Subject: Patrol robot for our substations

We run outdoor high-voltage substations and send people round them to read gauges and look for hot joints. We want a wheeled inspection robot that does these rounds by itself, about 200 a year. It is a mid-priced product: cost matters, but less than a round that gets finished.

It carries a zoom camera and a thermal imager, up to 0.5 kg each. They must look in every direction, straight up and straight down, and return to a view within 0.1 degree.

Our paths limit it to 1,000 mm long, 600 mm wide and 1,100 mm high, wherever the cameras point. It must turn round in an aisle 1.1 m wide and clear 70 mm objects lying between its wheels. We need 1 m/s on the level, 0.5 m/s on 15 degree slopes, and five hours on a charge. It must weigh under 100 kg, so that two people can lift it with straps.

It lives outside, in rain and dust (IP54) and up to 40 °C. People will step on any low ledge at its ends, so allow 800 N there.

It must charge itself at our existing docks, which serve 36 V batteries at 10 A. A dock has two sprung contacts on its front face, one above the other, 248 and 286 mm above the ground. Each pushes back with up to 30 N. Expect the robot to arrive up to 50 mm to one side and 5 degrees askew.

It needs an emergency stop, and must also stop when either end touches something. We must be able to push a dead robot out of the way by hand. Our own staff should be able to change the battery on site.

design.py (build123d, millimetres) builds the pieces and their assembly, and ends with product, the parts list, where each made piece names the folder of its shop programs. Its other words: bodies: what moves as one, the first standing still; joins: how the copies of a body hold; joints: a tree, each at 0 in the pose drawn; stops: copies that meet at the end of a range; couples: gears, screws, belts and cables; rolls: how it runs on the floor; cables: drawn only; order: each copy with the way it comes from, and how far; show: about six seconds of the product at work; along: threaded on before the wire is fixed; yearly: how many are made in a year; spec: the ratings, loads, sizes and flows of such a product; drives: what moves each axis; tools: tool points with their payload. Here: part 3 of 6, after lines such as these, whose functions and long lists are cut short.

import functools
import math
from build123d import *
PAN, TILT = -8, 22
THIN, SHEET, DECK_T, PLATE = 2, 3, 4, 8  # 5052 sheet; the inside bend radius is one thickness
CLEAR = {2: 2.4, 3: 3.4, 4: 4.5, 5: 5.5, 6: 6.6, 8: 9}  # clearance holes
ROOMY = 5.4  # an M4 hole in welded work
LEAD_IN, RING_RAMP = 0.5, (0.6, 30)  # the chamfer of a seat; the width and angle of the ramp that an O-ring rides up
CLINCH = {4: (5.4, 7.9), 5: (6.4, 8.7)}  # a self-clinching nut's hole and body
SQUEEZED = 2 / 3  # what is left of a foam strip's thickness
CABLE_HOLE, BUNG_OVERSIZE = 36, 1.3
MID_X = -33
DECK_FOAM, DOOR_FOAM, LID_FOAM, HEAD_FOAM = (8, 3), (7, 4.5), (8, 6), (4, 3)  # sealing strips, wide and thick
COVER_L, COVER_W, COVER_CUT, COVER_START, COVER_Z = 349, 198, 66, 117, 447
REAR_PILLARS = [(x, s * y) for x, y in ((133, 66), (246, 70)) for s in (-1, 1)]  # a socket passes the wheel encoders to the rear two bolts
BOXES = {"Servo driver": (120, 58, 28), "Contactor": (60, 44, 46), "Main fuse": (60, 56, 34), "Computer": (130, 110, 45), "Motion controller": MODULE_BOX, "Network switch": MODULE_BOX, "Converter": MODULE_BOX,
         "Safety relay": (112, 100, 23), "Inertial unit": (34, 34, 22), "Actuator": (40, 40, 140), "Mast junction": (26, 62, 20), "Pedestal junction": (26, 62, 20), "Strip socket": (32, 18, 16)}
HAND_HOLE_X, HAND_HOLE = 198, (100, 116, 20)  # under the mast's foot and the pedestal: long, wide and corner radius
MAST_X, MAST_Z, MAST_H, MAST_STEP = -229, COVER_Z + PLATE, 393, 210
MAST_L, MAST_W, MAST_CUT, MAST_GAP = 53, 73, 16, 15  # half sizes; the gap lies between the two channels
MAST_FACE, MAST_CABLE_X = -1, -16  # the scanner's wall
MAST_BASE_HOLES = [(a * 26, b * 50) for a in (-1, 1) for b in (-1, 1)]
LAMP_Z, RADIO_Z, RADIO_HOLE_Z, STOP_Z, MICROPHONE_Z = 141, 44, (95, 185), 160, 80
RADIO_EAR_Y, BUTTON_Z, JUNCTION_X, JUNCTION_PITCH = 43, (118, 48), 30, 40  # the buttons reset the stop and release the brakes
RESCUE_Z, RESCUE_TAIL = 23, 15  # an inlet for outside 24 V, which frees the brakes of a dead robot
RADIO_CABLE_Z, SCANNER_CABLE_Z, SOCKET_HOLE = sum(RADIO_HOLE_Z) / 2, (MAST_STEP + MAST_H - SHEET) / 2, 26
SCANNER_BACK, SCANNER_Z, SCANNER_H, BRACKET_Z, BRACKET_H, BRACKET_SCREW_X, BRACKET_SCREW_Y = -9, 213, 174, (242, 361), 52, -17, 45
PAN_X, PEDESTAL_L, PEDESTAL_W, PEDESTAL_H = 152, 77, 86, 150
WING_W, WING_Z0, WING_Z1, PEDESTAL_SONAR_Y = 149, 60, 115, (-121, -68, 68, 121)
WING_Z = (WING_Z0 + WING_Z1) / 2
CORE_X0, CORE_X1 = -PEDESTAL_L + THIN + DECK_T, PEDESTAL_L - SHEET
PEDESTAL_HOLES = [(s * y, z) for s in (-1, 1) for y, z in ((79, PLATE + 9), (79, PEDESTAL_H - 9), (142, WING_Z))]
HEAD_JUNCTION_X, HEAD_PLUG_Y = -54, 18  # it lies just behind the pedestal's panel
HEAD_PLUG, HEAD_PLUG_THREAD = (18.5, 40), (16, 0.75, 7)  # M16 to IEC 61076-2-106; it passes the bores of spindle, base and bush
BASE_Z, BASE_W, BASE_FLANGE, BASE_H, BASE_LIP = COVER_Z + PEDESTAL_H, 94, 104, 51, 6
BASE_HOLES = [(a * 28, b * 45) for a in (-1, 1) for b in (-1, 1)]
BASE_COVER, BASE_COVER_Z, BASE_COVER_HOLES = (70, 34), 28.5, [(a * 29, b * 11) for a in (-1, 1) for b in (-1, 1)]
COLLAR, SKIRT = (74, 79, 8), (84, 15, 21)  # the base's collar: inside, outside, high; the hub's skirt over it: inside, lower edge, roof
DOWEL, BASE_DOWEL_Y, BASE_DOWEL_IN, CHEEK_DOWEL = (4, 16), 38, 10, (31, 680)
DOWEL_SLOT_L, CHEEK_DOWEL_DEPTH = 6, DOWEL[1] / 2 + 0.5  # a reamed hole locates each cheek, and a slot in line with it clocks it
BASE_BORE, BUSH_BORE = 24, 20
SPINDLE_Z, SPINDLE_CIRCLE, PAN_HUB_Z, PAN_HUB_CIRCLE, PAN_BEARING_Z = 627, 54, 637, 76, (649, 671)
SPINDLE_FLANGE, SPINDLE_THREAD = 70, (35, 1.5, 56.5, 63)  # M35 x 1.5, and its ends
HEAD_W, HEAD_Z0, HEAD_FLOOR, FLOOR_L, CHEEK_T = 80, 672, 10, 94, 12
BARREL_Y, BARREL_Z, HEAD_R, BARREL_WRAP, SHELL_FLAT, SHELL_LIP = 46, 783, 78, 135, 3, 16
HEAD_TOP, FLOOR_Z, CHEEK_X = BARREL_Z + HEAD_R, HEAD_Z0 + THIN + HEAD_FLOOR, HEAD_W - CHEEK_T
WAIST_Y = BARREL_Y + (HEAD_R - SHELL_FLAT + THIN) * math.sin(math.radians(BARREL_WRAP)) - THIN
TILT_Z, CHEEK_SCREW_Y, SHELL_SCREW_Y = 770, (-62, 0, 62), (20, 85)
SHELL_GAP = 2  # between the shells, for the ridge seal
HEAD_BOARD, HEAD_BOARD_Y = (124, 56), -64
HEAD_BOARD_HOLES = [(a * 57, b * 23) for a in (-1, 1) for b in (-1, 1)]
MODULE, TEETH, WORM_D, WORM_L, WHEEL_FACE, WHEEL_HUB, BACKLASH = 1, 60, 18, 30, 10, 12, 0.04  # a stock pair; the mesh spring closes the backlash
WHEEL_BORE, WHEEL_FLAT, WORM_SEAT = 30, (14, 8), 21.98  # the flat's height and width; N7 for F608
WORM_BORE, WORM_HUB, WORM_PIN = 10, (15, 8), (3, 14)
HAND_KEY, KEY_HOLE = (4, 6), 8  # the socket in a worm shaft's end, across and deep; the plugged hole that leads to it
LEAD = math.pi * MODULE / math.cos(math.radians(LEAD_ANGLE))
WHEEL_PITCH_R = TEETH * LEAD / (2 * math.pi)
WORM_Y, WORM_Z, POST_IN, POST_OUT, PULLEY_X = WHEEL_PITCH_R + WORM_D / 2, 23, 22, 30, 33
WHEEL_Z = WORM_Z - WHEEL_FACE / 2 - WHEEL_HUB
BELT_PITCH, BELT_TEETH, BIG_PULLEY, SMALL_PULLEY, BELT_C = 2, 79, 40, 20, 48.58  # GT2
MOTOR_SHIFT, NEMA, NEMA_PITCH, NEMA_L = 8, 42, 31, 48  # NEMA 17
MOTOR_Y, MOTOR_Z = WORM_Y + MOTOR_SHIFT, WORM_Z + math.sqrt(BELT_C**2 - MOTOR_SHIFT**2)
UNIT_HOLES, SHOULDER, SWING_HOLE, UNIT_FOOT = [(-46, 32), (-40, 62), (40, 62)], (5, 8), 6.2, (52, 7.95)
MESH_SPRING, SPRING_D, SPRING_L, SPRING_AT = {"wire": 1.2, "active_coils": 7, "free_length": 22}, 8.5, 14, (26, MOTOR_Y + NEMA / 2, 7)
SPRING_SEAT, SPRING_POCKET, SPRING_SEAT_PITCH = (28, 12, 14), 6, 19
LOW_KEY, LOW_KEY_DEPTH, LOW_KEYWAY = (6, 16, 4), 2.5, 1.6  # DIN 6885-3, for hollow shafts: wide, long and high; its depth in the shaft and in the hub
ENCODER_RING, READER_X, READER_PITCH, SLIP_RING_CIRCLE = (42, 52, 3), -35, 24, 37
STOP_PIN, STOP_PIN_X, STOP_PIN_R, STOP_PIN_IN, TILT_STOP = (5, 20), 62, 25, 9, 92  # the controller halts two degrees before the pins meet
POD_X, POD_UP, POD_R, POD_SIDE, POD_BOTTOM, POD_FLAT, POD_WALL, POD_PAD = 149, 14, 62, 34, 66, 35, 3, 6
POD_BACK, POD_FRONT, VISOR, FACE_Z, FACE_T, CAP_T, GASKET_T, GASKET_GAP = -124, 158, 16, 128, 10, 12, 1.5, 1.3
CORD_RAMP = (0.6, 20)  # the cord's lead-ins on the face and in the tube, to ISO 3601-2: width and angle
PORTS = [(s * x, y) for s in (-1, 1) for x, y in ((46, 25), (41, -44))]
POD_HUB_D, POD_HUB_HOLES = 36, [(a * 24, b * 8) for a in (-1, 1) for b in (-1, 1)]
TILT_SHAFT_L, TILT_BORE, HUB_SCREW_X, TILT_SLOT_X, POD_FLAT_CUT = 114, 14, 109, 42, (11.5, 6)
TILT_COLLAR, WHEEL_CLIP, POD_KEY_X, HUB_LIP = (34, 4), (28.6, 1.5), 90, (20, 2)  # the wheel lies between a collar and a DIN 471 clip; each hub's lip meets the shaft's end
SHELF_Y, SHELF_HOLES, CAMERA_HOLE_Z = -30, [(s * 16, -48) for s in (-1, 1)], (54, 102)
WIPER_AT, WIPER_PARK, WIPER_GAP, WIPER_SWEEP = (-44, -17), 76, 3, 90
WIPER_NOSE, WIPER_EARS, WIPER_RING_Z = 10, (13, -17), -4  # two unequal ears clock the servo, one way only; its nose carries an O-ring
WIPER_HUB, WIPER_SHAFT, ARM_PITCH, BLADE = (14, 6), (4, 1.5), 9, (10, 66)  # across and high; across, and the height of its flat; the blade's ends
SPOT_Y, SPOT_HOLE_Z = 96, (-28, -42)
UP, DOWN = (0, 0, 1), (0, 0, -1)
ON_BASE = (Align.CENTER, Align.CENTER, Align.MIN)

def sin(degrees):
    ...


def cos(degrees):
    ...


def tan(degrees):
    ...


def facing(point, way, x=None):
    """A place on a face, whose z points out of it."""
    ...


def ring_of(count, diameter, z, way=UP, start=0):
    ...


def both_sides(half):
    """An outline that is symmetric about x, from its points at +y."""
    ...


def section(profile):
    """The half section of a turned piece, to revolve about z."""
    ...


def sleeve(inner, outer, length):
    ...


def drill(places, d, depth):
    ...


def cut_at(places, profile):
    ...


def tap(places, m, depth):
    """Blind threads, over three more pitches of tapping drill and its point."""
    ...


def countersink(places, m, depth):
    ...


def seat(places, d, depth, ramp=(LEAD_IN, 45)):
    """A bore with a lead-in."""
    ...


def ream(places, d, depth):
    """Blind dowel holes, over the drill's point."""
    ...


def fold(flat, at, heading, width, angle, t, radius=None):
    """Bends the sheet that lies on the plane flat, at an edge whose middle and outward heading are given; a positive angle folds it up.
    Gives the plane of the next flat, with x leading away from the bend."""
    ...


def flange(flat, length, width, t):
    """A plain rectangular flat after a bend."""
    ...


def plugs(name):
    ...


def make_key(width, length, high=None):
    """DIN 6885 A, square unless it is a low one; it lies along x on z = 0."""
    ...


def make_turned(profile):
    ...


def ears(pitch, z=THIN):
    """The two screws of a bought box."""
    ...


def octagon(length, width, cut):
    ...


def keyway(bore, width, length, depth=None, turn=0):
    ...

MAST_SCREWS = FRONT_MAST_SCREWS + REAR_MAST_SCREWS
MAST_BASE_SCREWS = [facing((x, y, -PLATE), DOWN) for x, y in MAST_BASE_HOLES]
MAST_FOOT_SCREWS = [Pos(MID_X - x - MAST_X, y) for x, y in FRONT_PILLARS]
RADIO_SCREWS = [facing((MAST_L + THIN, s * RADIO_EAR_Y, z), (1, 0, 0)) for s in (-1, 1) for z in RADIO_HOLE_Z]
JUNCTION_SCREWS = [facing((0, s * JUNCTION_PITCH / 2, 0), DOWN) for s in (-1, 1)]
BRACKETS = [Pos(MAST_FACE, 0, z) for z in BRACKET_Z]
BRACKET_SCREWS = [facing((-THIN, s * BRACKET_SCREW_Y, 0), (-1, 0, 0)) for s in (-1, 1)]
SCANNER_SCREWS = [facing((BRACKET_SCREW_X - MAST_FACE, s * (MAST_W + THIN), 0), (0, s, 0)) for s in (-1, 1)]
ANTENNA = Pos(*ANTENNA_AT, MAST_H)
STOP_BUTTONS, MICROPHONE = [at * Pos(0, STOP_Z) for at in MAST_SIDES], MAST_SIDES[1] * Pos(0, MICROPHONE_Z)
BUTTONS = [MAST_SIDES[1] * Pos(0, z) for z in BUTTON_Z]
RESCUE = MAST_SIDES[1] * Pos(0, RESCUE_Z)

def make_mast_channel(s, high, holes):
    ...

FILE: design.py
def make_front_channel():
    return make_mast_channel(-1, MAST_STEP - SHEET, [(0, LAMP_Z, 22.3)])


def make_rear_channel():
    return make_mast_channel(1, MAST_H - SHEET, [*[(at.position.Y, at.position.Z, CLINCH[4][0]) for at in RADIO_SCREWS], (0, RADIO_CABLE_Z, SOCKET_HOLE)])


def make_mast_step():
    """One sheet: the shelf under the scanner, the wall behind it and the mast's top."""
    low, high, wide = MAST_STEP + SHEET, MAST_H - 2 * SHEET, 2 * MAST_W
    wall = Plane((MAST_FACE, 0, (low + high) / 2), UP, (1, 0, 0))
    with BuildPart() as step:
        with BuildSketch(wall):
            Rectangle(high - low, wide)
            Circle(SOCKET_HOLE / 2, mode=Mode.SUBTRACT)
        extrude(amount=SHEET)
        for s, run in ((1, MAST_L - MAST_FACE - 2 * SHEET), (-1, MAST_L + MAST_FACE - SHEET)):
            with BuildSketch(fold(wall, (s * (high - low) / 2, 0), 90 - 90 * s, wide, s * 90, SHEET)):
                Polygon(*both_sides([(0, MAST_W), (run - MAST_CUT, MAST_W), (run, MAST_W - MAST_CUT)]), align=None)
            extrude(amount=SHEET)
        drill([at * screw for at in BRACKETS for screw in BRACKET_SCREWS], CLINCH[5][0], THIN + SHEET)
        drill([ANTENNA], 8.3, SHEET)
    return step.part


def make_mast_base():
    length, width, cut = MAST_L - SHEET, MAST_W - SHEET, MAST_CUT - 1
    with BuildPart() as base:
        with BuildSketch():
            Polygon(*octagon(length, width, cut), align=None)
            with Locations((MAST_CABLE_X, 0)):
                Circle(CABLE_HOLE / 2, mode=Mode.SUBTRACT)
            with Locations(*MAST_BASE_HOLES):
                Circle(3, mode=Mode.SUBTRACT)
        extrude(amount=PLATE)
        countersink([Pos(JUNCTION_X, 0) * at for at in JUNCTION_SCREWS], 4, PLATE)
    return base.part


def make_mast_junction():
    with BuildPart() as box:
        add(make_slab(BOXES["Mast junction"]))
        drill(JUNCTION_SCREWS, 4, 10)
        plugs("Mast junction")
    return box.part


def make_mast_foot():
    front, back, width, cut = -70, 77, 113, 17
    with BuildPart() as foot:
        with BuildSketch() as outline:
            Polygon(*both_sides([(front, width - cut), (front + cut, width), (back, width)]), align=None)
            fillet(outline.vertices(), 4)
            with Locations((MAST_CABLE_X, 0)):
                Circle(CABLE_HOLE / 2, mode=Mode.SUBTRACT)
        extrude(amount=-PLATE)
        countersink(MAST_BASE_SCREWS, 6, PLATE)
        countersink(MAST_FOOT_SCREWS, 8, PLATE)
    return foot.part


def make_mast_side(s):
    edge = MAST_L - MAST_CUT - 1
    with BuildPart() as side:
        with BuildSketch(Plane.XZ.offset(-s * (MAST_W + THIN / 2))):
            Polygon((-edge, 0), (edge, 0), (edge, MAST_H), (MAST_FACE + 0.5, MAST_H), (MAST_FACE + 0.5, MAST_STEP), (-edge, MAST_STEP), align=None)
        extrude(amount=THIN / 2, both=True)
        drill([at for at in MAST_SCREWS if s * at.position.Y > 0], ROOMY, THIN)
        drill([STOP_BUTTONS[s > 0]], 22.3, THIN)
        if s > 0:
            drill([MICROPHONE], 18.3, THIN)
            drill([*BUTTONS, RESCUE], 16.2, THIN)
    return side.part


def make_near_mast_side():
    return make_mast_side(-1)


def make_far_mast_side():
    return make_mast_side(1)


def make_scanner_bracket():
    web = Plane((-THIN, 0, 0), (0, 1, 0), (1, 0, 0))
    with BuildPart() as bracket:
        with BuildSketch(web):
            Rectangle(2 * (MAST_W - THIN), BRACKET_H)
        extrude(amount=THIN)
        for s in (-1, 1):
            flange(fold(web, (s * (MAST_W - THIN), 0), 90 - 90 * s, BRACKET_H, -90, THIN), 20, BRACKET_H, THIN)
        drill(BRACKET_SCREWS, CLEAR[5], THIN)
        drill(SCANNER_SCREWS, CLEAR[6], THIN)  # wide, to level the scanner
    return bracket.part


SCANNER_NECK, SCANNER_FRONT = -17, -125  # from its back


def scanner_plan():
    with BuildSketch() as plan:
        with Locations((SCANNER_NECK, 0)):
            Rectangle(SCANNER_NECK - SCANNER_FRONT, 2 * (MAST_W + THIN), align=(Align.MAX, Align.CENTER))
        fillet(plan.vertices().group_by(Axis.X)[0], 62)
    return plan.sketch


def scanner_notch(low, high, back, radius):
    with BuildSketch(Plane.XZ) as notch:
        with Locations((back, low)):
            RectangleRounded(200, high - low, radius, align=(Align.MAX, Align.MIN))
    return notch.sketch


def make_scanner_case():
    with BuildPart() as case:
        extrude(scanner_plan(), amount=SCANNER_H)
        extrude(scanner_notch(68, 166, -22, 28), amount=100, both=True, mode=Mode.SUBTRACT)
        with BuildSketch(Plane.XZ):
            with BuildLine():
                RadiusArc((SCANNER_FRONT - 1, 32), (-72, -1), -75)
                Polyline((-72, -1), (SCANNER_FRONT - 1, -1), (SCANNER_FRONT - 1, 32))
            make_face()
        extrude(amount=100, both=True, mode=Mode.SUBTRACT)
        with BuildSketch(Plane.YZ.offset(SCANNER_FRONT - 1.5)):
            with Locations((0, 50)):
                RectangleRounded(56, 22, 4)  # the display's bezel
        extrude(amount=6)
    return case.part


def make_scanner_hood():
    with BuildPart() as hood:
        extrude(scanner_plan(), amount=SCANNER_H)
        extrude(scanner_notch(68, 166, -22, 28), amount=100, both=True, mode=Mode.INTERSECT)
        extrude(scanner_notch(89, 139, -36, 22), amount=100, both=True, mode=Mode.SUBTRACT)
        drill([facing((-36, s * (MAST_W + THIN), z), (0, s, 0)) for s in (-1, 1) for z in (83, 149)], 7, 3)  # over its screws
    return hood.part


def make_scanner_window():
    with BuildPart() as window:
        with Locations((-52, 0, 89)):
            Cone(60, 52, 50, align=ON_BASE)
        extrude(scanner_notch(89, 139, -36, 22), amount=100, both=True, mode=Mode.INTERSECT)
    return window.part


def make_scanner_back():
    with BuildPart() as back:
        Box(-SCANNER_NECK, 2 * MAST_W, SCANNER_H, align=(Align.MAX, Align.CENTER, Align.MIN))
        drill([Pos(-SCANNER_BACK, 0, -SCANNER_Z) * at * screw for at in BRACKETS for screw in SCANNER_SCREWS], 5, THIN + 9)
        plugs("Scanner back")
    return back.part


def make_antenna():
    with BuildPart() as antenna:
        revolve(section([(0, -13), (8, -13), (8, 0), (24, 0), (24, 6), (15, 14), (12, 34), (7, 42), (0, 42)]), Axis.Z)
    return antenna.part


def make_antenna_whip():
    with BuildPart() as whip:
        revolve(section([(0, 42), (7, 42), (5.5, 200), (7, 200), (7, 204, 1), (0, 204)]), Axis.Z)
    return whip.part


def make_radio():
    """It hangs on the mast's back: x outward, z up from its underside."""
    flat = (Align.MIN, Align.CENTER, Align.MIN)
    with BuildPart() as radio:
        Box(40, 56, 38, align=flat)  # the glands' hood
        with Locations((0, 0, 38)):
            Box(47, 64, 120, align=flat)
            Box(54, 74, 8, align=flat)  # drip lip
        with Locations(*[(0, 0, 38 + 10 * k) for k in range(12)]):
            Box(50, 70, 6, align=flat)
        with Locations((0, 0, 158)):
            Box(58, 76, 19, align=flat)  # rain cap
        with BuildSketch(Plane.YZ):
            with Locations(*[(0, z - RADIO_Z) for z in RADIO_HOLE_Z]):
                SlotCenterToCenter(2 * RADIO_EAR_Y, 12)
        extrude(amount=THIN)
        drill([Pos(-MAST_L, 0, -RADIO_Z) * at for at in RADIO_SCREWS], CLEAR[4], THIN)
        plugs("Radio")
    return radio.part


def make_lamp_body():
    with BuildPart() as body:
        revolve(section([(0, -28), (22, -28), (22, 0), (42, 0), (42, 12, 1), (0, 12)]), Axis.Z)
    return body.part


def make_lamp_dome():
    with BuildPart() as dome:
        Cylinder(21, 28, align=ON_BASE)
        fillet(dome.edges().sort_by(Axis.Z)[-1], 19)
    return dome.part


def make_stop_body():
    with BuildPart() as body:
        revolve(section([(0, -47), (21, -47), (21, -13), (22, -13), (22, 0), (29.5, 0), (29.5, 11), (0, 11)]), Axis.Z)
    return body.part


def make_stop_head():
    with BuildPart() as head:
        revolve(section([(0, 11), (18, 11), (18, 20), (40, 20), (40, 32), (30, 37), (0, 39)]), Axis.Z)
    return head.part


def make_push_button():
    return make_turned([(0, -26), (16, -26), (16, 0), (19, 0), (19, 2, 0.6), (12, 2), (12, 4, 0.5), (0, 4)])


def make_rescue_socket():  # under its screw cap
    return make_turned([(0, -RESCUE_TAIL), (16, -RESCUE_TAIL), (16, 0), (20, 0), (20, 4, 0.6), (15, 4), (15, 16, 1), (0, 16)])


# ==== Pedestal
PEDESTAL = Pos(PAN_X, 0, COVER_Z)
PEDESTAL_SCREWS = [facing((-PEDESTAL_L, y, z), (-1, 0, 0)) for y, z in PEDESTAL_HOLES]

PEDESTAL_SONARS = [facing((PEDESTAL_L, y, WING_Z), (1, 0, 0), UP) for y in PEDESTAL_SONAR_Y]
HEAD_JUNCTION = Pos(HEAD_JUNCTION_X, 0, PLATE)
HEAD_PLUGS = [Pos(0, s * HEAD_PLUG_Y, BOXES["Pedestal junction"][2]) for s in (-1, 1)]  # the trunk's, the slip ring's


def pedestal_outline(x, inset=0):
    with BuildSketch(Plane.YZ.offset(x)) as cross:
        with Locations((0, (PLATE + PEDESTAL_H) / 2)):
            Rectangle(2 * (PEDESTAL_W - inset), PEDESTAL_H - PLATE - 2 * inset)
        fillet(cross.vertices().group_by(Axis.Y)[-1], 2 * SHEET)
        with Locations((0, WING_Z)):
            RectangleRounded(2 * (WING_W - inset), WING_Z1 - WING_Z0 - 2 * inset, 1.5)
    return cross.sketch


def make_pedestal_core():
    top, long = Plane(((CORE_X0 + CORE_X1) / 2, 0, PEDESTAL_H - SHEET)), CORE_X1 - CORE_X0
    with BuildPart() as core:
        with BuildSketch(top):
            Rectangle(long, 2 * (PEDESTAL_W - 2 * SHEET))
        extrude(amount=SHEET)
        for s in (-1, 1):
            with BuildSketch(fold(top, (0, s * (PEDESTAL_W - 2 * SHEET)), s * 90, long, -90, SHEET)):
                Rectangle(PEDESTAL_H - PLATE - 2 * SHEET, long, align=(Align.MIN, Align.CENTER))
                with Locations((PEDESTAL_H - 2 * SHEET - WING_Z, 0)):
                    RectangleRounded(40, long - 20, 6, mode=Mode.SUBTRACT)  # into the wing
            extrude(amount=SHEET)
        drill([Pos(x, y, PEDESTAL_H) for x, y in BASE_HOLES], CLEAR[6], SHEET)
        drill([Pos(0, 0, PEDESTAL_H)], CABLE_HOLE, SHEET)
        drill([Pos(0, s * BASE_DOWEL_Y, PEDESTAL_H) for s in (-1, 1)], DOWEL[0] + 0.1, SHEET)
    return core.part


def make_wing():
    with BuildPart() as wing:
        with BuildSketch(Plane.YZ.offset(CORE_X0)):
            Rectangle(WING_W - PEDESTAL_W, WING_Z1 - WING_Z0, align=(Align.MAX, Align.CENTER))
            with Locations((-SHEET, 0)):
                Rectangle(WING_W - PEDESTAL_W, WING_Z1 - WING_Z0 - 2 * SHEET, align=(Align.MAX, Align.CENTER), mode=Mode.SUBTRACT)
        extrude(amount=CORE_X1 - CORE_X0)
    return wing.part


def make_pedestal_floor():
    with BuildPart() as floor:
        with BuildSketch():
            Rectangle(2 * PEDESTAL_L, 2 * PEDESTAL_W)
            with Locations((MID_X - PAN_X, 0)):
                with Locations((HAND_HOLE_X, 0)):
                    RectangleRounded(*HAND_HOLE, mode=Mode.SUBTRACT)  # a straight driver reaches the head's screws through it
                with Locations(*REAR_PILLARS):
                    Circle(4, mode=Mode.SUBTRACT)
        extrude(amount=PLATE)
        countersink([Pos(HEAD_JUNCTION_X, 0) * at for at in JUNCTION_SCREWS], 4, PLATE)
    return floor.part


def make_pedestal_junction():
    with BuildPart() as box:
        add(make_slab(BOXES["Pedestal junction"]))
        drill(JUNCTION_SCREWS, 4, 10)
        drill(HEAD_PLUGS, HEAD_PLUG_THREAD[0], HEAD_PLUG_THREAD[2] + 1)
        plugs("Pedestal junction")
    return box.part


def make_round_plug(d, long, m, nose):
    """A moulded plug with a threaded coupling ring."""
    return make_turned([(0, -nose), (m, -nose, 0.5), (m, 0), (d, 0, 0.3), (d, 0.6 * long), (0.6 * d, long), (0, long)])


def make_pedestal_back():
    with BuildPart() as back:
        extrude(pedestal_outline(CORE_X1), amount=SHEET)
        drill(PEDESTAL_SONARS, 18.3, SHEET)
    return back.part


def make_pedestal_frame():
    with BuildPart() as frame:
        extrude(pedestal_outline(CORE_X0), amount=-DECK_T)
        extrude(pedestal_outline(CORE_X0, 13), amount=-DECK_T, mode=Mode.SUBTRACT)
        drill(PEDESTAL_SCREWS, 3, THIN + DECK_T)
    return frame.part


def make_pedestal_panel():
    with BuildPart() as panel:
        extrude(pedestal_outline(-PEDESTAL_L), amount=THIN)
        drill(PEDESTAL_SCREWS, CLEAR[3], THIN)
    return panel.part


# ==== Pan joint; only the base and the hub's neck show
PAN_AXIS = Pos(PAN_X, 0, 0)
HEAD = PAN_AXIS * Rot(0, 0, PAN)
SPINDLE_SEATS = (40, 35.01)  # ground: the seal, and k5 for 6907
SPINDLE = [(23, 0), (SPINDLE_FLANGE - 0.06, 0, 0.6), (SPINDLE_FLANGE - 0.06, 8, 0.5), (SPINDLE_SEATS[0], 8), (SPINDLE_SEATS[0], 22, 0.8), (SPINDLE_SEATS[1], 22), (SPINDLE_SEATS[1], 53.5),
           (32.6, 53.5), (32.6, 56.5), (35, SPINDLE_THREAD[2]), (35, SPINDLE_THREAD[3], 1), (WHEEL_BORE - 0.02, SPINDLE_THREAD[3]), (WHEEL_BORE - 0.02, 84.5, 0.6), (23, 84.5, 0.5)]
HUB_NECK = 68
PAN_HUB = [(55, 0, 0.8), (HUB_NECK, 0, 0.5), (HUB_NECK, SKIRT[1]), (90, SKIRT[1], 1), (90, 37, 0.3), (61.9, 37), (61.9, 47, 0.8), (51, 47), (51, 44), (55, 44), (55, 12), (58, 12), (58, 9.85), (55, 9.85)]  # H7 for 6907, groove for DIN 472
PAN_SPACER, PAN_INNER_SPACER = sleeve(50, 54.9, 12), sleeve(35.2, 40, 12)  # faced as a pair, so that the nut loads no ball
SPINDLE_GRIP = 9
SPINDLE_SCREWS = ring_of(4, SPINDLE_CIRCLE, SPINDLE_Z - BASE_Z - SPINDLE_GRIP, DOWN, 45)
PAN_HUB_SCREWS = ring_of(4, PAN_HUB_CIRCLE, FLOOR_Z, start=45)
NICHE = (23, 16, 10)  # round each nut of the base: wide, high, deep
BASE_DOWELS = [facing((0, s * BASE_DOWEL_Y, 0), DOWN) for s in (-1, 1)]
BASE_FRONT = facing((-BASE_W / 2, 0, BASE_COVER_Z), (-1, 0, 0), (0, -1, 0))
BASE_DRAINS = [Rot(0, 0, turn) * facing((BASE_W / 2, 0, SPINDLE_Z - BASE_Z + 10), (1, 0, 0)) for turn in (0, 90)]  # just above the spindle's flange, below the seal


def make_pan_base():
    with BuildPart() as base:
        with BuildSketch():
            RectangleRounded(BASE_FLANGE, BASE_FLANGE, 6)
        extrude(amount=BASE_LIP)
        with BuildSketch():
            RectangleRounded(BASE_W, BASE_W, 6)
        extrude(amount=BASE_H)
        for x, y in BASE_HOLES:
            with BuildSketch(Plane((x, math.copysign(BASE_W / 2 - NICHE[2], y), BASE_LIP + NICHE[1] / 2), (1, 0, 0), (0, y, 0))):
                RectangleRounded(*NICHE[:2], 2.2)
            extrude(amount=2 * NICHE[2], mode=Mode.SUBTRACT)
        with BuildSketch(Plane.XY.offset(BASE_H)):
            Circle(COLLAR[1] / 2)
            Circle(COLLAR[0] / 2, mode=Mode.SUBTRACT)
        extrude(amount=COLLAR[2])
        seat([Pos(0, 0, BASE_H)], SPINDLE_FLANGE, BASE_Z + BASE_H - SPINDLE_Z)
        drill(BASE_DRAINS, 5, 14)
        ream(BASE_DOWELS, DOWEL[0], BASE_DOWEL_IN)
        drill([BASE_FRONT * Pos(0, -8)], 14, BASE_W / 2)  # to guide the leads into the spindle
        tap([BASE_FRONT * Pos(*at) for at in BASE_COVER_HOLES], 3, 7.5)
        drill([Pos(0, 0, BASE_H)], BASE_BORE, BASE_H)
        drill([facing((x, y, 0), DOWN) for x, y in BASE_HOLES], CLEAR[6], BASE_LIP)
        drill(SPINDLE_SCREWS, CLEAR[5], SPINDLE_GRIP)
        drill(ring_of(4, SPINDLE_CIRCLE, 0, DOWN, 45), 10, SPINDLE_Z - BASE_Z - SPINDLE_GRIP)
    return base.part


def make_base_bush():  # keeps the head's cable off the edges of the base and the pedestal
    shank, collar, low = BASE_BORE + 0.2, CABLE_HOLE - 1, -2 * SHEET
    return make_turned([(BUSH_BORE, low, 2), (collar, low, 1), (collar, 0), (shank, 0), (shank, 8, LEAD_IN), (BUSH_BORE, 8)])


def make_base_cover():
    with BuildPart() as cover:
        with BuildSketch():
            RectangleRounded(*BASE_COVER, 3)
            with Locations(*BASE_COVER_HOLES):
                Circle(CLEAR[3] / 2, mode=Mode.SUBTRACT)
        extrude(amount=THIN)
    return cover.part


def make_pan_spindle():
    with BuildPart() as spindle:
        revolve(section(SPINDLE), Axis.Z)
        drill(ring_of(4, SPINDLE_CIRCLE, 8, start=45), 5, 8)
        add(Pos(0, 0, FLOOR_Z + WHEEL_Z - SPINDLE_Z) * wheel_flat(), mode=Mode.SUBTRACT)
        add(Pos(0, 0, FLOOR_Z + WHEEL_Z - SPINDLE_Z) * WHEEL_KEY * make_key(*LOW_KEY), mode=Mode.SUBTRACT)
    return spindle.part


def make_pan_hub():
    with BuildPart() as hub:
        revolve(section(PAN_HUB), Axis.Z)
        cut_at([Pos(0, 0, SKIRT[1])], sleeve(HUB_NECK, SKIRT[0], SKIRT[2] - SKIRT[1]))
        tap([Pos(0, 0, -PAN_HUB_Z - HEAD_FLOOR) * at for at in PAN_HUB_SCREWS], 4, 11.5)
    return hub.part


def make_pan_spacer():
    with BuildPart() as spacer:
        revolve(section(PAN_SPACER), Axis.Z)
    return spacer.part


def make_pan_inner_spacer():
    with BuildPart() as spacer:
        revolve(section(PAN_INNER_SPACER), Axis.Z)
    return spacer.part


def make_slotted_nut():
    with BuildPart() as nut:
        revolve(section([(35, 0), (41, 0), (48, 2), (48, 8, 0.5), (35, 8)]), Axis.Z)
        with PolarLocations(24, 4):
            Box(4, 5, 20, mode=Mode.SUBTRACT)
    return nut.part


def make_slip_ring():
    with BuildPart() as stator:
        revolve(section([(0, -26), (22, -26), (22, 0), (44, 0), (44, 2.5), (7.9, 2.5), (7.9, -2), (12.1, -2), (12.1, -20), (0, -20)]), Axis.Z)
        drill(ring_of(3, SLIP_RING_CIRCLE, 2.5, start=30), CLEAR[3], 2.5)
    return stator.part


def make_slip_ring_rotor():
    with BuildPart() as rotor:
        revolve(section([(0, -19.95), (12, -19.95), (12, -2.05), (7.8, -2.05), (7.8, 11), (0, 11)]), Axis.Z)
    return rotor.part


# ==== Worm unit
UNITS = [HEAD * Pos(0, 0, FLOOR_Z), HEAD * facing((-CHEEK_X, 0, TILT_Z), (1, 0, 0), UP)]  # pan, tilt
WHEEL_TURNS = (-PAN, -TILT)
WORM_WHEELS = [unit * Rot(0, 0, turn) * Pos(0, 0, WHEEL_Z) for unit, turn in zip(UNITS, WHEEL_TURNS)]
WORM_AXIS, STEPPER_AXIS = (facing((0, y, z), (1, 0, 0), (0, 1, 0)) for y, z in ((WORM_Y, WORM_Z), (MOTOR_Y, MOTOR_Z)))
BELT = WORM_AXIS * Rot(0, 0, math.degrees(math.acos(MOTOR_SHIFT / BELT_C))) * Pos(0, 0, PULLEY_X + 11.5)
STEPPER_SCREWS = [STEPPER_AXIS * Pos(a * NEMA_PITCH / 2, b * NEMA_PITCH / 2, POST_OUT) for a in (-1, 1) for b in (-1, 1)]
WORM_BEARINGS = [WORM_AXIS * facing((0, 0, s * (POST_OUT - 5.5)), (0, 0, s)) for s in (-1, 1)]
WHEEL_SCREW = facing((0, -21, WHEEL_HUB / 2), (0, -1, 0))
WHEEL_KEY = facing((0, WHEEL_BORE / 2 - LOW_KEY_DEPTH, (WHEEL_HUB + WHEEL_FACE) / 2), (0, 1, 0), UP)
READER = Pos(READER_X, 0) * Rot(0, 0, 90)
SPRING = facing(SPRING_AT, (0, 1, 0))
SPRING_BLOCK = Pos(SPRING_AT[0], SPRING_AT[1] + SPRING_L - SPRING_POCKET + SPRING_SEAT[1] / 2)
WORM_PIN_AT = facing((WORM_HUB[0] / 2, 0, (WORM_L + WORM_HUB[1]) / 2), (1, 0, 0))
WORM_JOURNALS, WORM_THREAD = (7.995, 8.005), (8, 1, -41, -30)  # ground; M8 x 1 for a self-locking nut
WORM_SHAFT = [(0, WORM_THREAD[2]), (8, WORM_THREAD[2], 0.7), (8, WORM_THREAD[3]), (WORM_JOURNALS[0], WORM_THREAD[3] + 0.5), (WORM_JOURNALS[0], -24), (WORM_BORE, -24, 0.4), (WORM_BORE, 24, 0.4),
              (WORM_JOURNALS[1], 24), (WORM_JOURNALS[1], 31.5), (7.6, 31.5), (7.6, 32.4), (7.98, 32.4), (7.98, PULLEY_X + 16, 0.5), (0, PULLEY_X + 16)]  # groove for DIN 471
WORM_ROOT = LEAD / 2 - 2.5 * MODULE * tan(20)  # the width of the groove's floor


def wheel_flat():
    """What is milled off the shaft under the wheel's set screw."""
    high, wide = WHEEL_FLAT
    return Solid.make_box(WHEEL_BORE, 4, wide, Plane((-WHEEL_BORE / 2, -high - 4, (WHEEL_HUB - wide) / 2)))


def make_worm():
    root, out, tip, end = WORM_D / 2 - 1.25 * MODULE, WORM_D / 2 + MODULE + 0.3, WORM_D + 2 * MODULE, WORM_L / 2
    wide = WORM_ROOT / 2 + (out - root) * tan(20)
    groove = Face(Wire.make_polygon([(root, 0, -WORM_ROOT / 2), (out, 0, -wide), (out, 0, wide), (root, 0, WORM_ROOT / 2)]))
    turn = Solid.sweep(groove, Wire([Edge.make_helix(LEAD, LEAD, root)]), is_frenet=True)
    with BuildPart() as worm:
        revolve(section([(WORM_BORE, -end, 0.4), (tip, -end, 0.5), (tip, end, 0.5), (WORM_HUB[0], end), (WORM_HUB[0], end + WORM_HUB[1]), (WORM_BORE, end + WORM_HUB[1], 0.4)]), Axis.Z)
        for k in range(-6, 6):
            add(Pos(0, 0, k * LEAD) * turn, mode=Mode.SUBTRACT)
        drill([WORM_PIN_AT], WORM_PIN[0], WORM_HUB[0])
    return worm.part


def make_worm_shaft():
    with BuildPart() as shaft:
        revolve(section(WORM_SHAFT), Axis.Z)
        with BuildSketch(Plane.XY.offset(WORM_SHAFT[-1][1])):
            RegularPolygon(HAND_KEY[0] / 2, 6, major_radius=False)
        extrude(amount=-HAND_KEY[1], mode=Mode.SUBTRACT)
        drill([WORM_PIN_AT], WORM_PIN[0], WORM_HUB[0])
    return shaft.part


def tooth_gap(z):
    """The room that the worm's thread sweeps in the wheel, z from the middle of the face."""
    def flank(r, s):
        turns = []
        for angle in (k / 500 for k in range(-200, 201)):
            x, y = r * math.sin(angle), WORM_Y - r * math.cos(angle)
            rise = math.hypot(y, z) - WORM_D / 2
            if rise <= 1.251 * MODULE:
                thread = LEAD * math.atan2(-z, y) / math.tau + s * ((LEAD / 2 + BACKLASH) / 2 - rise * tan(20))
                turns.append(s * (angle - (x - thread) / WHEEL_PITCH_R))
        return r * math.sin(s * max(turns)), r * math.cos(max(turns)), z

    root, rim = WORM_Y - math.sqrt((WORM_D / 2 + 1.25 * MODULE) ** 2 - z**2), WORM_Y - math.sqrt((WORM_D / 2 - 1.2 * MODULE) ** 2 - z**2)
    left, right = ([flank(root + (rim - root) * u, s) for u in (0, 0.12, 0.3, 0.5, 0.75, 1)] for s in (-1, 1))
    return Wire([Edge.make_spline([Vector(p) for p in left]), Edge.make_line(left[-1], right[-1]), Edge.make_spline([Vector(p) for p in right[::-1]]), Edge.make_line(right[0], left[0])])


def make_worm_wheel():
    """Throated: its teeth wrap the worm and bear along lines."""
    rim, top, middle = 2 * WHEEL_PITCH_R + 3 * MODULE, WHEEL_HUB + WHEEL_FACE, Pos(0, 0, WHEEL_HUB + WHEEL_FACE / 2)
    gap = Solid.make_loft([tooth_gap(k * (WHEEL_FACE + 0.4) / 4) for k in range(-2, 3)])
    with BuildPart() as wheel:
        revolve(section([(WHEEL_BORE, 0, 0.5), (ENCODER_RING[0], 0, 0.5), (ENCODER_RING[0], WHEEL_HUB), (rim, WHEEL_HUB), (rim, top), (WHEEL_BORE, top, 0.5)]), Axis.Z)
        with Locations(middle):
            Torus(WORM_Y, WORM_D / 2 - MODULE, mode=Mode.SUBTRACT)
        add([middle * Rot(0, 0, (k + 0.5) * 360 / TEETH) * gap for k in range(TEETH)], mode=Mode.SUBTRACT, clean=False)
        keyway(WHEEL_BORE, LOW_KEY[0], top, LOW_KEYWAY, 90)
        drill([WHEEL_SCREW], 5, 8)
        tap(ring_of(3, SLIP_RING_CIRCLE, top, start=30), 3, 6.5)
    return wheel.part


def make_worm_bracket():
    long, thick = UNIT_FOOT
    with BuildPart() as bracket:
        with BuildSketch(Plane.XZ.offset(-MOTOR_Y)) as side:
            Polygon((-long, 0), (long, 0), (long, thick), (POST_OUT, thick), (POST_OUT, MOTOR_Z + NEMA / 2), (POST_IN, MOTOR_Z + NEMA / 2), (POST_IN, thick),
                    (-POST_IN, thick), (-POST_IN, WORM_Z + 15), (-POST_OUT, WORM_Z + 15), (-POST_OUT, thick), (-long, thick), align=None)
            fillet(side.vertices().group_by(Axis.Y)[1].filter_by_position(Axis.X, -POST_IN - 1, POST_IN + 1), 5.5)
        extrude(amount=NEMA / 2, both=True)
        seat([WORM_AXIS * facing((0, 0, s * POST_OUT), (0, 0, s)) for s in (-1, 1)], WORM_SEAT, POST_OUT)
        drill([STEPPER_AXIS * Pos(0, 0, POST_OUT)], 23, PLATE)  # wide, like the screws' holes, to tighten the belt
        drill(STEPPER_SCREWS, 3.8, PLATE)
        drill([(*UNIT_HOLES[0], thick)], SHOULDER[0], thick)
        drill([(*at, thick) for at in UNIT_HOLES[1:]], SWING_HOLE, thick)
        tap([SPRING], 3, 7.5)
    return bracket.part


def make_shoulder_screw():
    d, long = SHOULDER
    with BuildPart() as screw:
        revolve(section([(0, -6), (4, -6, 0.4), (4, 0), (d - 0.02, 0), (d - 0.02, long), (9, long), (9, long + 4, 0.4), (0, long + 4)]), Axis.Z)
        with BuildSketch(Plane.XY.offset(long + 4)):
            RegularPolygon(1.25, 6, major_radius=False)
        extrude(amount=-2.5, mode=Mode.SUBTRACT)
    return screw.part


def make_mesh_spring():
    with BuildPart() as spring:
        revolve(section(sleeve(SPRING_D - 2 * MESH_SPRING["wire"], SPRING_D, SPRING_L)), Axis.Z)
    return spring.part


def make_spring_seat():
    mouth = facing((0, -SPRING_SEAT[1] / 2, SPRING_AT[2]), (0, -1, 0))
    with BuildPart() as block:
        Box(*SPRING_SEAT, align=ON_BASE)
        drill([mouth], SPRING_D + 0.5, SPRING_POCKET)
        drill([mouth], 5, SPRING_SEAT[1])
        drill(ears(SPRING_SEAT_PITCH, SPRING_SEAT[2]), CLEAR[3], SPRING_SEAT[2])
    return block.part


def unit_threads(unit):
    """The threads of a worm unit, in the plate that it stands on."""
    face = HEAD.inverse() * unit
    tap([face * READER * ear for ear in ears(READER_PITCH, 0)] + [face * SPRING_BLOCK * ear for ear in ears(SPRING_SEAT_PITCH, 0)], 3, 6.8)
    drill([face * Pos(*at) for at in UNIT_HOLES], 4, CHEEK_T)


def make_encoder_reader():
    reach = -READER_X - ENCODER_RING[1] / 2 - 0.5
    with BuildPart() as reader:
        with BuildSketch():
            SlotCenterToCenter(READER_PITCH, 6)
        extrude(amount=THIN)
        Box(16, 2 * reach, WHEEL_Z + WHEEL_HUB - 1, align=ON_BASE)
        drill(ears(READER_PITCH), CLEAR[3], THIN)
    return reader.part


def make_stepper():
    with BuildPart() as motor:
        with BuildSketch() as body:
            Rectangle(NEMA + 0.3, NEMA + 0.3)
            chamfer(body.vertices(), 4.5)
        extrude(amount=-NEMA_L)
        Cylinder(11, 2, align=ON_BASE)
        drill([Pos(0, 0, 2)], 5.05, 22)
        drill([(a * NEMA_PITCH / 2, b * NEMA_PITCH / 2) for a in (-1, 1) for b in (-1, 1)], 3, 4.5)
        plugs("Stepper")
    return motor.part


def make_stepper_shaft():
    with BuildPart() as shaft:
        revolve(section([(0, -20), (5, -20), (5, 24, 0.3), (0, 24)]), Axis.Z)
        with Locations((2, 0, 9)):
            Box(2, 6, 15, align=(Align.MIN, Align.CENTER, Align.MIN), mode=Mode.SUBTRACT)
    return shaft.part


def make_pulley(teeth, bore, hub, rim, m):
    """GT2 for a 6 mm belt, with a set screw along x."""
    tip = teeth * BELT_PITCH / math.pi - 0.5
    with BuildPart() as pulley:
        revolve(section([(bore, 0), (hub, 0), (hub, 7), (rim, 7), (rim, 8), (tip, 8), (tip, 15), (rim, 15), (rim, 16), (bore, 16)]), Axis.Z)
        with BuildSketch(Plane.XY.offset(8)):
            with PolarLocations(tip / 2, teeth):
                Rectangle(1.5, 1.3)
        extrude(amount=7, mode=Mode.SUBTRACT)
        drill([facing((hub / 2, 0, 3.5), (1, 0, 0))], m, hub / 2)
    return pulley.part


BIG_R, SMALL_R = (n * BELT_PITCH / (2 * math.pi) for n in (BIG_PULLEY, SMALL_PULLEY))
BELT_LEAN = math.asin((BIG_R - SMALL_R) / BELT_C)
BELT_RUN = BELT_C * math.cos(BELT_LEAN)


def on_belt(s, h):
    """The point s along the belt, clockwise from the top of the large pulley, and h outside the pitch line."""
    wrap = SMALL_R * (math.pi - 2 * BELT_LEAN)
    if s < BELT_RUN:
        x, r, angle, run = 0, BIG_R, math.pi / 2 - BELT_LEAN, s
    elif s < 2 * BELT_RUN + wrap:
        x, r, angle, run = BELT_C, SMALL_R, math.pi / 2 - BELT_LEAN - min(s - BELT_RUN, wrap) / SMALL_R, max(s - BELT_RUN - wrap, 0)
    else:
        x, r, angle, run = 0, BIG_R, BELT_LEAN - math.pi / 2 - (s - 2 * BELT_RUN - wrap) / BIG_R, 0
    return x + (r + h) * math.cos(angle) + run * math.sin(angle), (r + h) * math.sin(angle) - run * math.cos(angle)


def make_belt():
    tooth = [(-0.6, -0.25), (-0.3, -0.9), (0.3, -0.9), (0.6, -0.25)]
    with BuildPart() as belt:
        with BuildSketch():
            with BuildLine():
                wrap = SMALL_R * (math.pi - 2 * BELT_LEAN)
                a, b, c, d = (on_belt(s, 0.38) for s in (0, BELT_RUN, BELT_RUN + wrap, 2 * BELT_RUN + wrap))
                Line(a, b)
                ThreePointArc(b, (BELT_C + SMALL_R + 0.38, 0), c)
                Line(c, d)
                ThreePointArc(d, (-BIG_R - 0.38, 0), a)
            make_face()
            Polygon(*[on_belt((k + 0.5) * BELT_PITCH + u, h) for k in range(BELT_TEETH) for u, h in tooth][::-1], align=None, mode=Mode.SUBTRACT)
        extrude(amount=3, both=True)
    return belt.part


# Each pulley stands with a groove under a tooth of the belt
BIG_PULLEY_AT = BELT * Rot(0, 0, 90 - math.degrees(BELT_LEAN - BELT_PITCH / 2 / BIG_R)) * Pos(0, 0, -11.5)
SMALL_TURN = 90 - math.degrees(BELT_LEAN + (BELT_PITCH / 2 - BELT_RUN) % BELT_PITCH / SMALL_R)
SMALL_PULLEY_AT = BELT * Pos(BELT_C, 0, -11.5) * Rot(0, 0, SMALL_TURN)
WORMS = [unit * WORM_AXIS * Rot(0, 0, 180 + TEETH * turn) for unit, turn in zip(UNITS, WHEEL_TURNS)]


# ==== Head housing
CHEEK_SCREWS = [facing((s * HEAD_W, y, FLOOR_Z - HEAD_FLOOR / 2), (s, 0, 0)) for s in (-1, 1) for y in CHEEK_SCREW_Y]
SHELL_SCREWS = [facing((s * (HEAD_W - (CHEEK_T - HEAD_FOAM[0]) / 2), y, z), way) for s in (-1, 1) for y, z, way in ((SHELL_SCREW_Y[0], HEAD_TOP, UP), (SHELL_SCREW_Y[1], HEAD_Z0, DOWN))]
CHEEK_DOWELS = [facing((s * CHEEK_X, side * CHEEK_DOWEL[0], CHEEK_DOWEL[1]), (s, 0, 0)) for s in (-1, 1) for side in (-1, 1)]
DOWEL_HOLES, DOWEL_SLOTS = CHEEK_DOWELS[::2], CHEEK_DOWELS[1::2]
STOP_TURN = TILT_STOP + math.degrees(math.asin(STOP_PIN[0] / STOP_PIN_R))
CHEEK_PINS = [facing((CHEEK_X, s * STOP_PIN_R * sin(STOP_TURN), TILT_Z - STOP_PIN_R * cos(STOP_TURN)), (-1, 0, 0)) for s in (-1, 1)]
HEAD_POSTS = [Pos(x, HEAD_BOARD_Y + y, FLOOR_Z) for x, y in HEAD_BOARD_HOLES]
CHEEK_SEATS = [(36.98, 7), (33, 11), (27, CHEEK_T)]  # N7 for 6805, its seal and the lip: diameter and depth
CHEEK_POCKETS = [(0, 832, 130, 32), (0, 706, 160, 26), (72, 775, 72, 62), (-72, 775, 72, 62)]  # y, z, long, high
CHEEK_POCKET_DEPTH, FLOOR_SEAT = 9, 62
PAN_KEY_HOLE, TILT_KEY_HOLE = facing((HEAD_W - 1, WORM_Y, FLOOR_Z + WORM_Z), (1, 0, 0)), Pos(CHEEK_X - WORM_Z, WORM_Y, HEAD_TOP)  # both shells have the second, so that they stay alike
WAIST_Z = BARREL_Z + (HEAD_R + THIN) * cos(BARREL_WRAP) - SHELL_FLAT * sin(BARREL_WRAP)


def make_head_shell():
    top = Plane.XY.offset(HEAD_TOP - THIN)
    with BuildPart() as shell:
        with BuildSketch(top):
            with Locations((0, SHELL_GAP / 2)):
                Rectangle(2 * HEAD_W, BARREL_Y - SHELL_GAP / 2, align=(Align.CENTER, Align.MIN))
        extrude(amount=THIN)
        tuck = fold(top, (0, BARREL_Y), 90, 2 * HEAD_W, -BARREL_WRAP, THIN, HEAD_R - THIN)
        flange(tuck, SHELL_FLAT, 2 * HEAD_W, THIN)
        face, high = fold(tuck, (SHELL_FLAT, 0), 0, 2 * HEAD_W, BARREL_WRAP - 90, THIN), WAIST_Z - HEAD_Z0 - 2 * THIN
        flange(face, high, 2 * HEAD_W, THIN)
        flange(fold(face, (high, 0), 0, 2 * HEAD_W, -90, THIN), SHELL_LIP, 2 * HEAD_W, THIN)
        drill(SHELL_SCREWS, CLEAR[3], THIN)
        drill([TILT_KEY_HOLE], KEY_HOLE, THIN)
    return shell.part


def cheek_outline(x, inset=0.0):
    """The inside of the two shells."""
    r, wall, top, low = HEAD_R - THIN - inset, WAIST_Y - THIN - inset, HEAD_TOP - THIN - inset, HEAD_Z0 + THIN + inset
    tucked = (BARREL_Y + r * sin(BARREL_WRAP), BARREL_Z + r * cos(BARREL_WRAP))
    waist = tucked[1] - (tucked[0] - wall) * tan(180 - BARREL_WRAP)
    with BuildSketch(Plane.YZ.offset(x)) as outline:
        with BuildLine():
            Polyline((BARREL_Y, top), (0, top), (0, low), (wall, low), (wall, waist), tucked)
            ThreePointArc(tucked, (BARREL_Y + r, BARREL_Z), (BARREL_Y, top))
        make_face()
        fillet(outline.vertices().sort_by_distance((wall, waist))[0], 2 * THIN + inset)
        fillet(outline.vertices().sort_by_distance((wall, low))[0], max(THIN - inset, 1))
        mirror(about=Plane.YZ)
    return outline.sketch


def make_cheek(s):
    wide, thick = HEAD_FOAM
    with BuildPart() as cheek:
        extrude(cheek_outline(s * HEAD_W), amount=CHEEK_T - wide, dir=(-s, 0, 0))
        extrude(cheek_outline(s * HEAD_W, SQUEEZED * thick), amount=CHEEK_T, dir=(-s, 0, 0))  # the step for the foam strip
        for y, z, long, high in CHEEK_POCKETS[: 4 if s > 0 else 3]:
            with BuildSketch(Plane((s * CHEEK_X, y, z), (0, 1, 0), (s, 0, 0))):
                RectangleRounded(long, high, 9)
            extrude(amount=CHEEK_POCKET_DEPTH, mode=Mode.SUBTRACT)
        drill([facing((s * CHEEK_X, 0, TILT_Z), (-s, 0, 0))], *CHEEK_SEATS[2])
        for (d, deep), mouth in zip(CHEEK_SEATS, (0, CHEEK_SEATS[0][1])):
            seat([facing((s * (CHEEK_X + mouth), 0, TILT_Z), (-s, 0, 0))], d, deep - mouth)
        ream([at * Rot(180, 0, 0) for at in DOWEL_HOLES], DOWEL[0], CHEEK_DOWEL_DEPTH)
        with BuildSketch(Plane(DOWEL_SLOTS[s > 0].position, (0, 1, 0), (s, 0, 0))):
            SlotOverall(DOWEL_SLOT_L, DOWEL[0])
        extrude(amount=CHEEK_DOWEL_DEPTH, mode=Mode.SUBTRACT)
        countersink([at for at in CHEEK_SCREWS if s * at.position.X > 0], 4, CHEEK_T)
        if s < 0:
            unit_threads(UNITS[1])
        else:
            ream(CHEEK_PINS, STOP_PIN[0], STOP_PIN_IN)
            drill([PAN_KEY_HOLE * Pos(0, 0, 1)], KEY_HOLE + 5, 1)  # leaves 2 mm for the plug to grip
            drill([PAN_KEY_HOLE], KEY_HOLE, CHEEK_T)
        tap([Rot(0, 0, turn) * at * Pos(0, 0, -THIN) for turn in (0, 180) for at in SHELL_SCREWS], 3, 7.5)
    return cheek.part


def make_drive_cheek():
    return make_cheek(-1)


def make_plain_cheek():
    return make_cheek(1)


def make_cheek_seal():  # it ends on the shells' lips, which lap under the floor and shed water
    wide, thick = HEAD_FOAM
    with BuildPart() as seal:
        extrude(cheek_outline(CHEEK_X + wide / 2, (SQUEEZED - 1) * thick), amount=wide / 2, both=True)
        extrude(cheek_outline(CHEEK_X + wide / 2, SQUEEZED * thick), amount=wide / 2, both=True, mode=Mode.SUBTRACT)
        with Locations((CHEEK_X, 0, HEAD_Z0)):
            Box(2 * CHEEK_T, 2 * (WAIST_Y - 2 * THIN - SHELL_LIP), 2 * HEAD_FLOOR, mode=Mode.SUBTRACT)
    return seal.part


def make_key_plug():
    return make_turned([(0, -4), (KEY_HOLE - 1, -4), (KEY_HOLE + 2, -THIN), (KEY_HOLE, -THIN), (KEY_HOLE, 0), (KEY_HOLE + 4, 0), (KEY_HOLE + 4, 1.5, 0.5), (0, 1.5)])


def make_ridge_seal():
    stem, foot = 0.7 * SHELL_GAP, 6  # half widths; the shells squeeze the stem by 29%
    with BuildPart() as seal:
        with BuildSketch(Plane.YZ):
            half = [(foot, -2 * THIN), (foot, -THIN), (stem, -THIN), (stem, 0)]
            Polygon(*half, *[(-y, z) for y, z in half[::-1]], align=None)
        extrude(amount=CHEEK_X, both=True)
    return seal.part


def make_head_floor():
    with BuildPart() as floor:
        with BuildSketch(Plane.XY.offset(FLOOR_Z)):
            Rectangle(2 * CHEEK_X, 2 * FLOOR_L)
        extrude(amount=-HEAD_FLOOR)
        seat([facing((0, 0, FLOOR_Z - HEAD_FLOOR), DOWN)], FLOOR_SEAT, HEAD_FLOOR)
        countersink(PAN_HUB_SCREWS, 4, HEAD_FLOOR)
        unit_threads(UNITS[0])
        ream(CHEEK_DOWELS, DOWEL[0], DOWEL[1] / 2)
        drill(HEAD_POSTS, 3, HEAD_FLOOR)
        tap([at * Pos(0, 0, -CHEEK_T) for at in CHEEK_SCREWS], 4, 9.5)
    return floor.part


# ==== Tilt shaft and pods
TILT_AXIS = WORM_WHEELS[1] * Pos(0, 0, CHEEK_X - WHEEL_Z)  # z along the shaft, x up, y forward
PODS = [TILT_AXIS * facing((POD_UP, 0, s * POD_X), (0, 1, 0), UP) for s in (-1, 1)]  # camera, thermal imager
POD_HUBS = [TILT_AXIS * facing((0, 0, s * (HEAD_W + 1)), (0, 0, s), (0, 1, 0)) for s in (-1, 1)]  # x points forward
POD_HUB_FLANGE = POD_X - POD_R - HEAD_W - 1
SPIGOT_RING_Z, BORE_RING_Z = POD_HUB_FLANGE + 2.5, 22  # grooves 1.2 x 2 for O-rings of 1.5
RELIEF_Z, HUB_DEPTH = 18.5, TILT_SHAFT_L - HEAD_W - 1  # the keyway runs out in a groove, short of the bore's O-ring


def ring_groove(d, floor, z, way):
    return [(d, z - way), (floor, z - way), (floor, z + way), (d, z + way)]


POD_HUB = [(25, 0, 0.8), (62, 0, 0.5), (62, POD_HUB_FLANGE, 0.3), (POD_HUB_D - 0.1, POD_HUB_FLANGE), *ring_groove(POD_HUB_D - 0.1, POD_HUB_D - 2.4, SPIGOT_RING_Z, 1),
           (POD_HUB_D - 0.1, HUB_DEPTH + HUB_LIP[1], 0.8), (HUB_LIP[0], HUB_DEPTH + HUB_LIP[1], 0.5), (HUB_LIP[0], HUB_DEPTH), (25, HUB_DEPTH), *ring_groove(25, 27.4, BORE_RING_Z, -1), *ring_groove(25, 29, RELIEF_Z, -1)]
POD_HUB_SCREWS = [facing((x, y, 0), DOWN) for x, y in POD_HUB_HOLES]
POD_SET_SCREW = facing((-POD_HUB_D / 2, 0, HUB_SCREW_X - HEAD_W - 1), (-1, 0, 0))
POD_KEYS = [facing((0, 25 / 2 - LOW_KEY_DEPTH, s * POD_KEY_X), (0, 1, 0), UP) for s in (-1, 1)]
TILT_WHEEL_X = WHEEL_Z - CHEEK_X
COLLAR_X = TILT_WHEEL_X + WHEEL_HUB + WHEEL_FACE
TILT_KEYS = [Pos(0, 0, TILT_WHEEL_X) * WHEEL_KEY, *POD_KEYS]
TILT_SEATS = (round(WHEEL_BORE - 0.02, 2), 25, 24.98)  # ground: the wheel, 6805 and the pods' hubs
TILT_HALF = [(TILT_SEATS[0], CHEEK_X - 2, 0.6), (28, CHEEK_X - 2), (28, CHEEK_X), (TILT_SEATS[1], CHEEK_X), (TILT_SEATS[1], HEAD_W), (TILT_SEATS[2], HEAD_W), (TILT_SEATS[2], TILT_SHAFT_L, 1), (TILT_BORE, TILT_SHAFT_L)]
CLIP_GROOVE = [(TILT_SEATS[0], TILT_WHEEL_X - 1.6), (WHEEL_CLIP[0], TILT_WHEEL_X - 1.6), (WHEEL_CLIP[0], TILT_WHEEL_X), (TILT_SEATS[0], TILT_WHEEL_X)]
WHEEL_COLLAR = [(TILT_SEATS[0], COLLAR_X), (TILT_COLLAR[0], COLLAR_X, 0.3), (TILT_COLLAR[0], COLLAR_X + TILT_COLLAR[1], 0.3), (TILT_SEATS[0], COLLAR_X + TILT_COLLAR[1])]
TILT_SHAFT = [*[(d, -z, *edge) for d, z, *edge in TILT_HALF[::-1]], *CLIP_GROOVE, *WHEEL_COLLAR, *TILT_HALF]
TILT_SLOT = (26, 11)  # the cables' way in
TILT_PIN = facing((-WHEEL_BORE / 2, 0, STOP_PIN_X), (-1, 0, 0))
RAMP_Z, LAMP_GLAND = FACE_Z + FACE_T - 1.5, facing((0, POD_R - POD_PAD, 0), (0, -1, 0))
RAMP_L = CORD_RAMP[0] / tan(CORD_RAMP[1])
FACE_SCREWS = [Pos(x, y, FACE_Z + FACE_T) for x, y in PORTS]
CAP_Z = POD_BACK - GASKET_GAP
CAP_SCREWS = [facing((x, y, CAP_Z - CAP_T + 5), DOWN) for x, y in PORTS]
SHELF_SCREWS = [facing((x, y, FACE_Z - THIN), DOWN) for x, y in SHELF_HOLES]
CAMERA_SCREWS = [facing((0, SHELF_Y - THIN, z), (0, -1, 0)) for z in CAMERA_HOLE_Z]
SPOT_SCREWS = [facing((0, POD_R + 5, z), (0, 1, 0)) for z in SPOT_HOLE_Z]
WIPER_SEAT = Pos(*WIPER_AT, FACE_Z + FACE_T)
WIPER = WIPER_SEAT * Rot(0, 0, WIPER_PARK)

SERVO_SCREWS = [facing((0, y, -FACE_T - THIN), DOWN) for y in WIPER_EARS]
WIPER_SCREW = facing((0, WIPER_HUB[0] / 2, WIPER_GAP + WIPER_HUB[1] / 2), (0, 1, 0))
ARM_Z = WIPER_GAP + WIPER_HUB[1]


def make_tilt_shaft():
    with BuildPart() as shaft:
        revolve(section(TILT_SHAFT), Axis.Z)
        add(Pos(0, 0, TILT_WHEEL_X) * wheel_flat(), mode=Mode.SUBTRACT)
        add([at * make_key(*LOW_KEY) for at in TILT_KEYS], mode=Mode.SUBTRACT)
        with Locations(*[(0, -POD_FLAT_CUT[0], s * HUB_SCREW_X) for s in (-1, 1)]):
            Box(20, 4, POD_FLAT_CUT[1], align=(Align.CENTER, Align.MAX, Align.CENTER), mode=Mode.SUBTRACT)
        with BuildSketch(Plane((0, 0, TILT_SLOT_X), UP, (0, 1, 0))):
            SlotOverall(*TILT_SLOT)
        extrude(amount=16, mode=Mode.SUBTRACT)
        drill([TILT_PIN], STOP_PIN[0], WHEEL_BORE / 2)
    return shaft.part


def make_pod_hub():
    with BuildPart() as hub:
        revolve(section(POD_HUB), Axis.Z)
        countersink(POD_HUB_SCREWS, 4, POD_HUB_FLANGE)
        keyway(POD_HUB[0][0], LOW_KEY[0], RELIEF_Z, LOW_KEYWAY)
        drill([POD_SET_SCREW], 5, 8)
    return hub.part


def pod_outline(inset=0.0, radius=3):
    """Half round above, with cut corners below."""
    slant = math.degrees(math.atan2(POD_R - POD_FLAT, POD_BOTTOM - POD_SIDE))
    r, knee, toe = POD_R - inset, (POD_R - inset, inset * tan(slant / 2) - POD_SIDE), (POD_FLAT - inset * tan((90 - slant) / 2), inset - POD_BOTTOM)
    with BuildSketch() as outline:
        with BuildLine():
            Polyline((r, 0), knee, toe, (-toe[0], toe[1]), (-knee[0], knee[1]), (-r, 0))
            ThreePointArc((-r, 0), (0, r), (r, 0))
        make_face()
        fillet(outline.vertices().filter_by_position(Axis.Y, -100, -1), radius)
    return outline.sketch


def pod_bore(inset=0.0):
    """The inside of the tube's wall."""
    return pod_outline(POD_WALL + inset, 6.5 - inset)
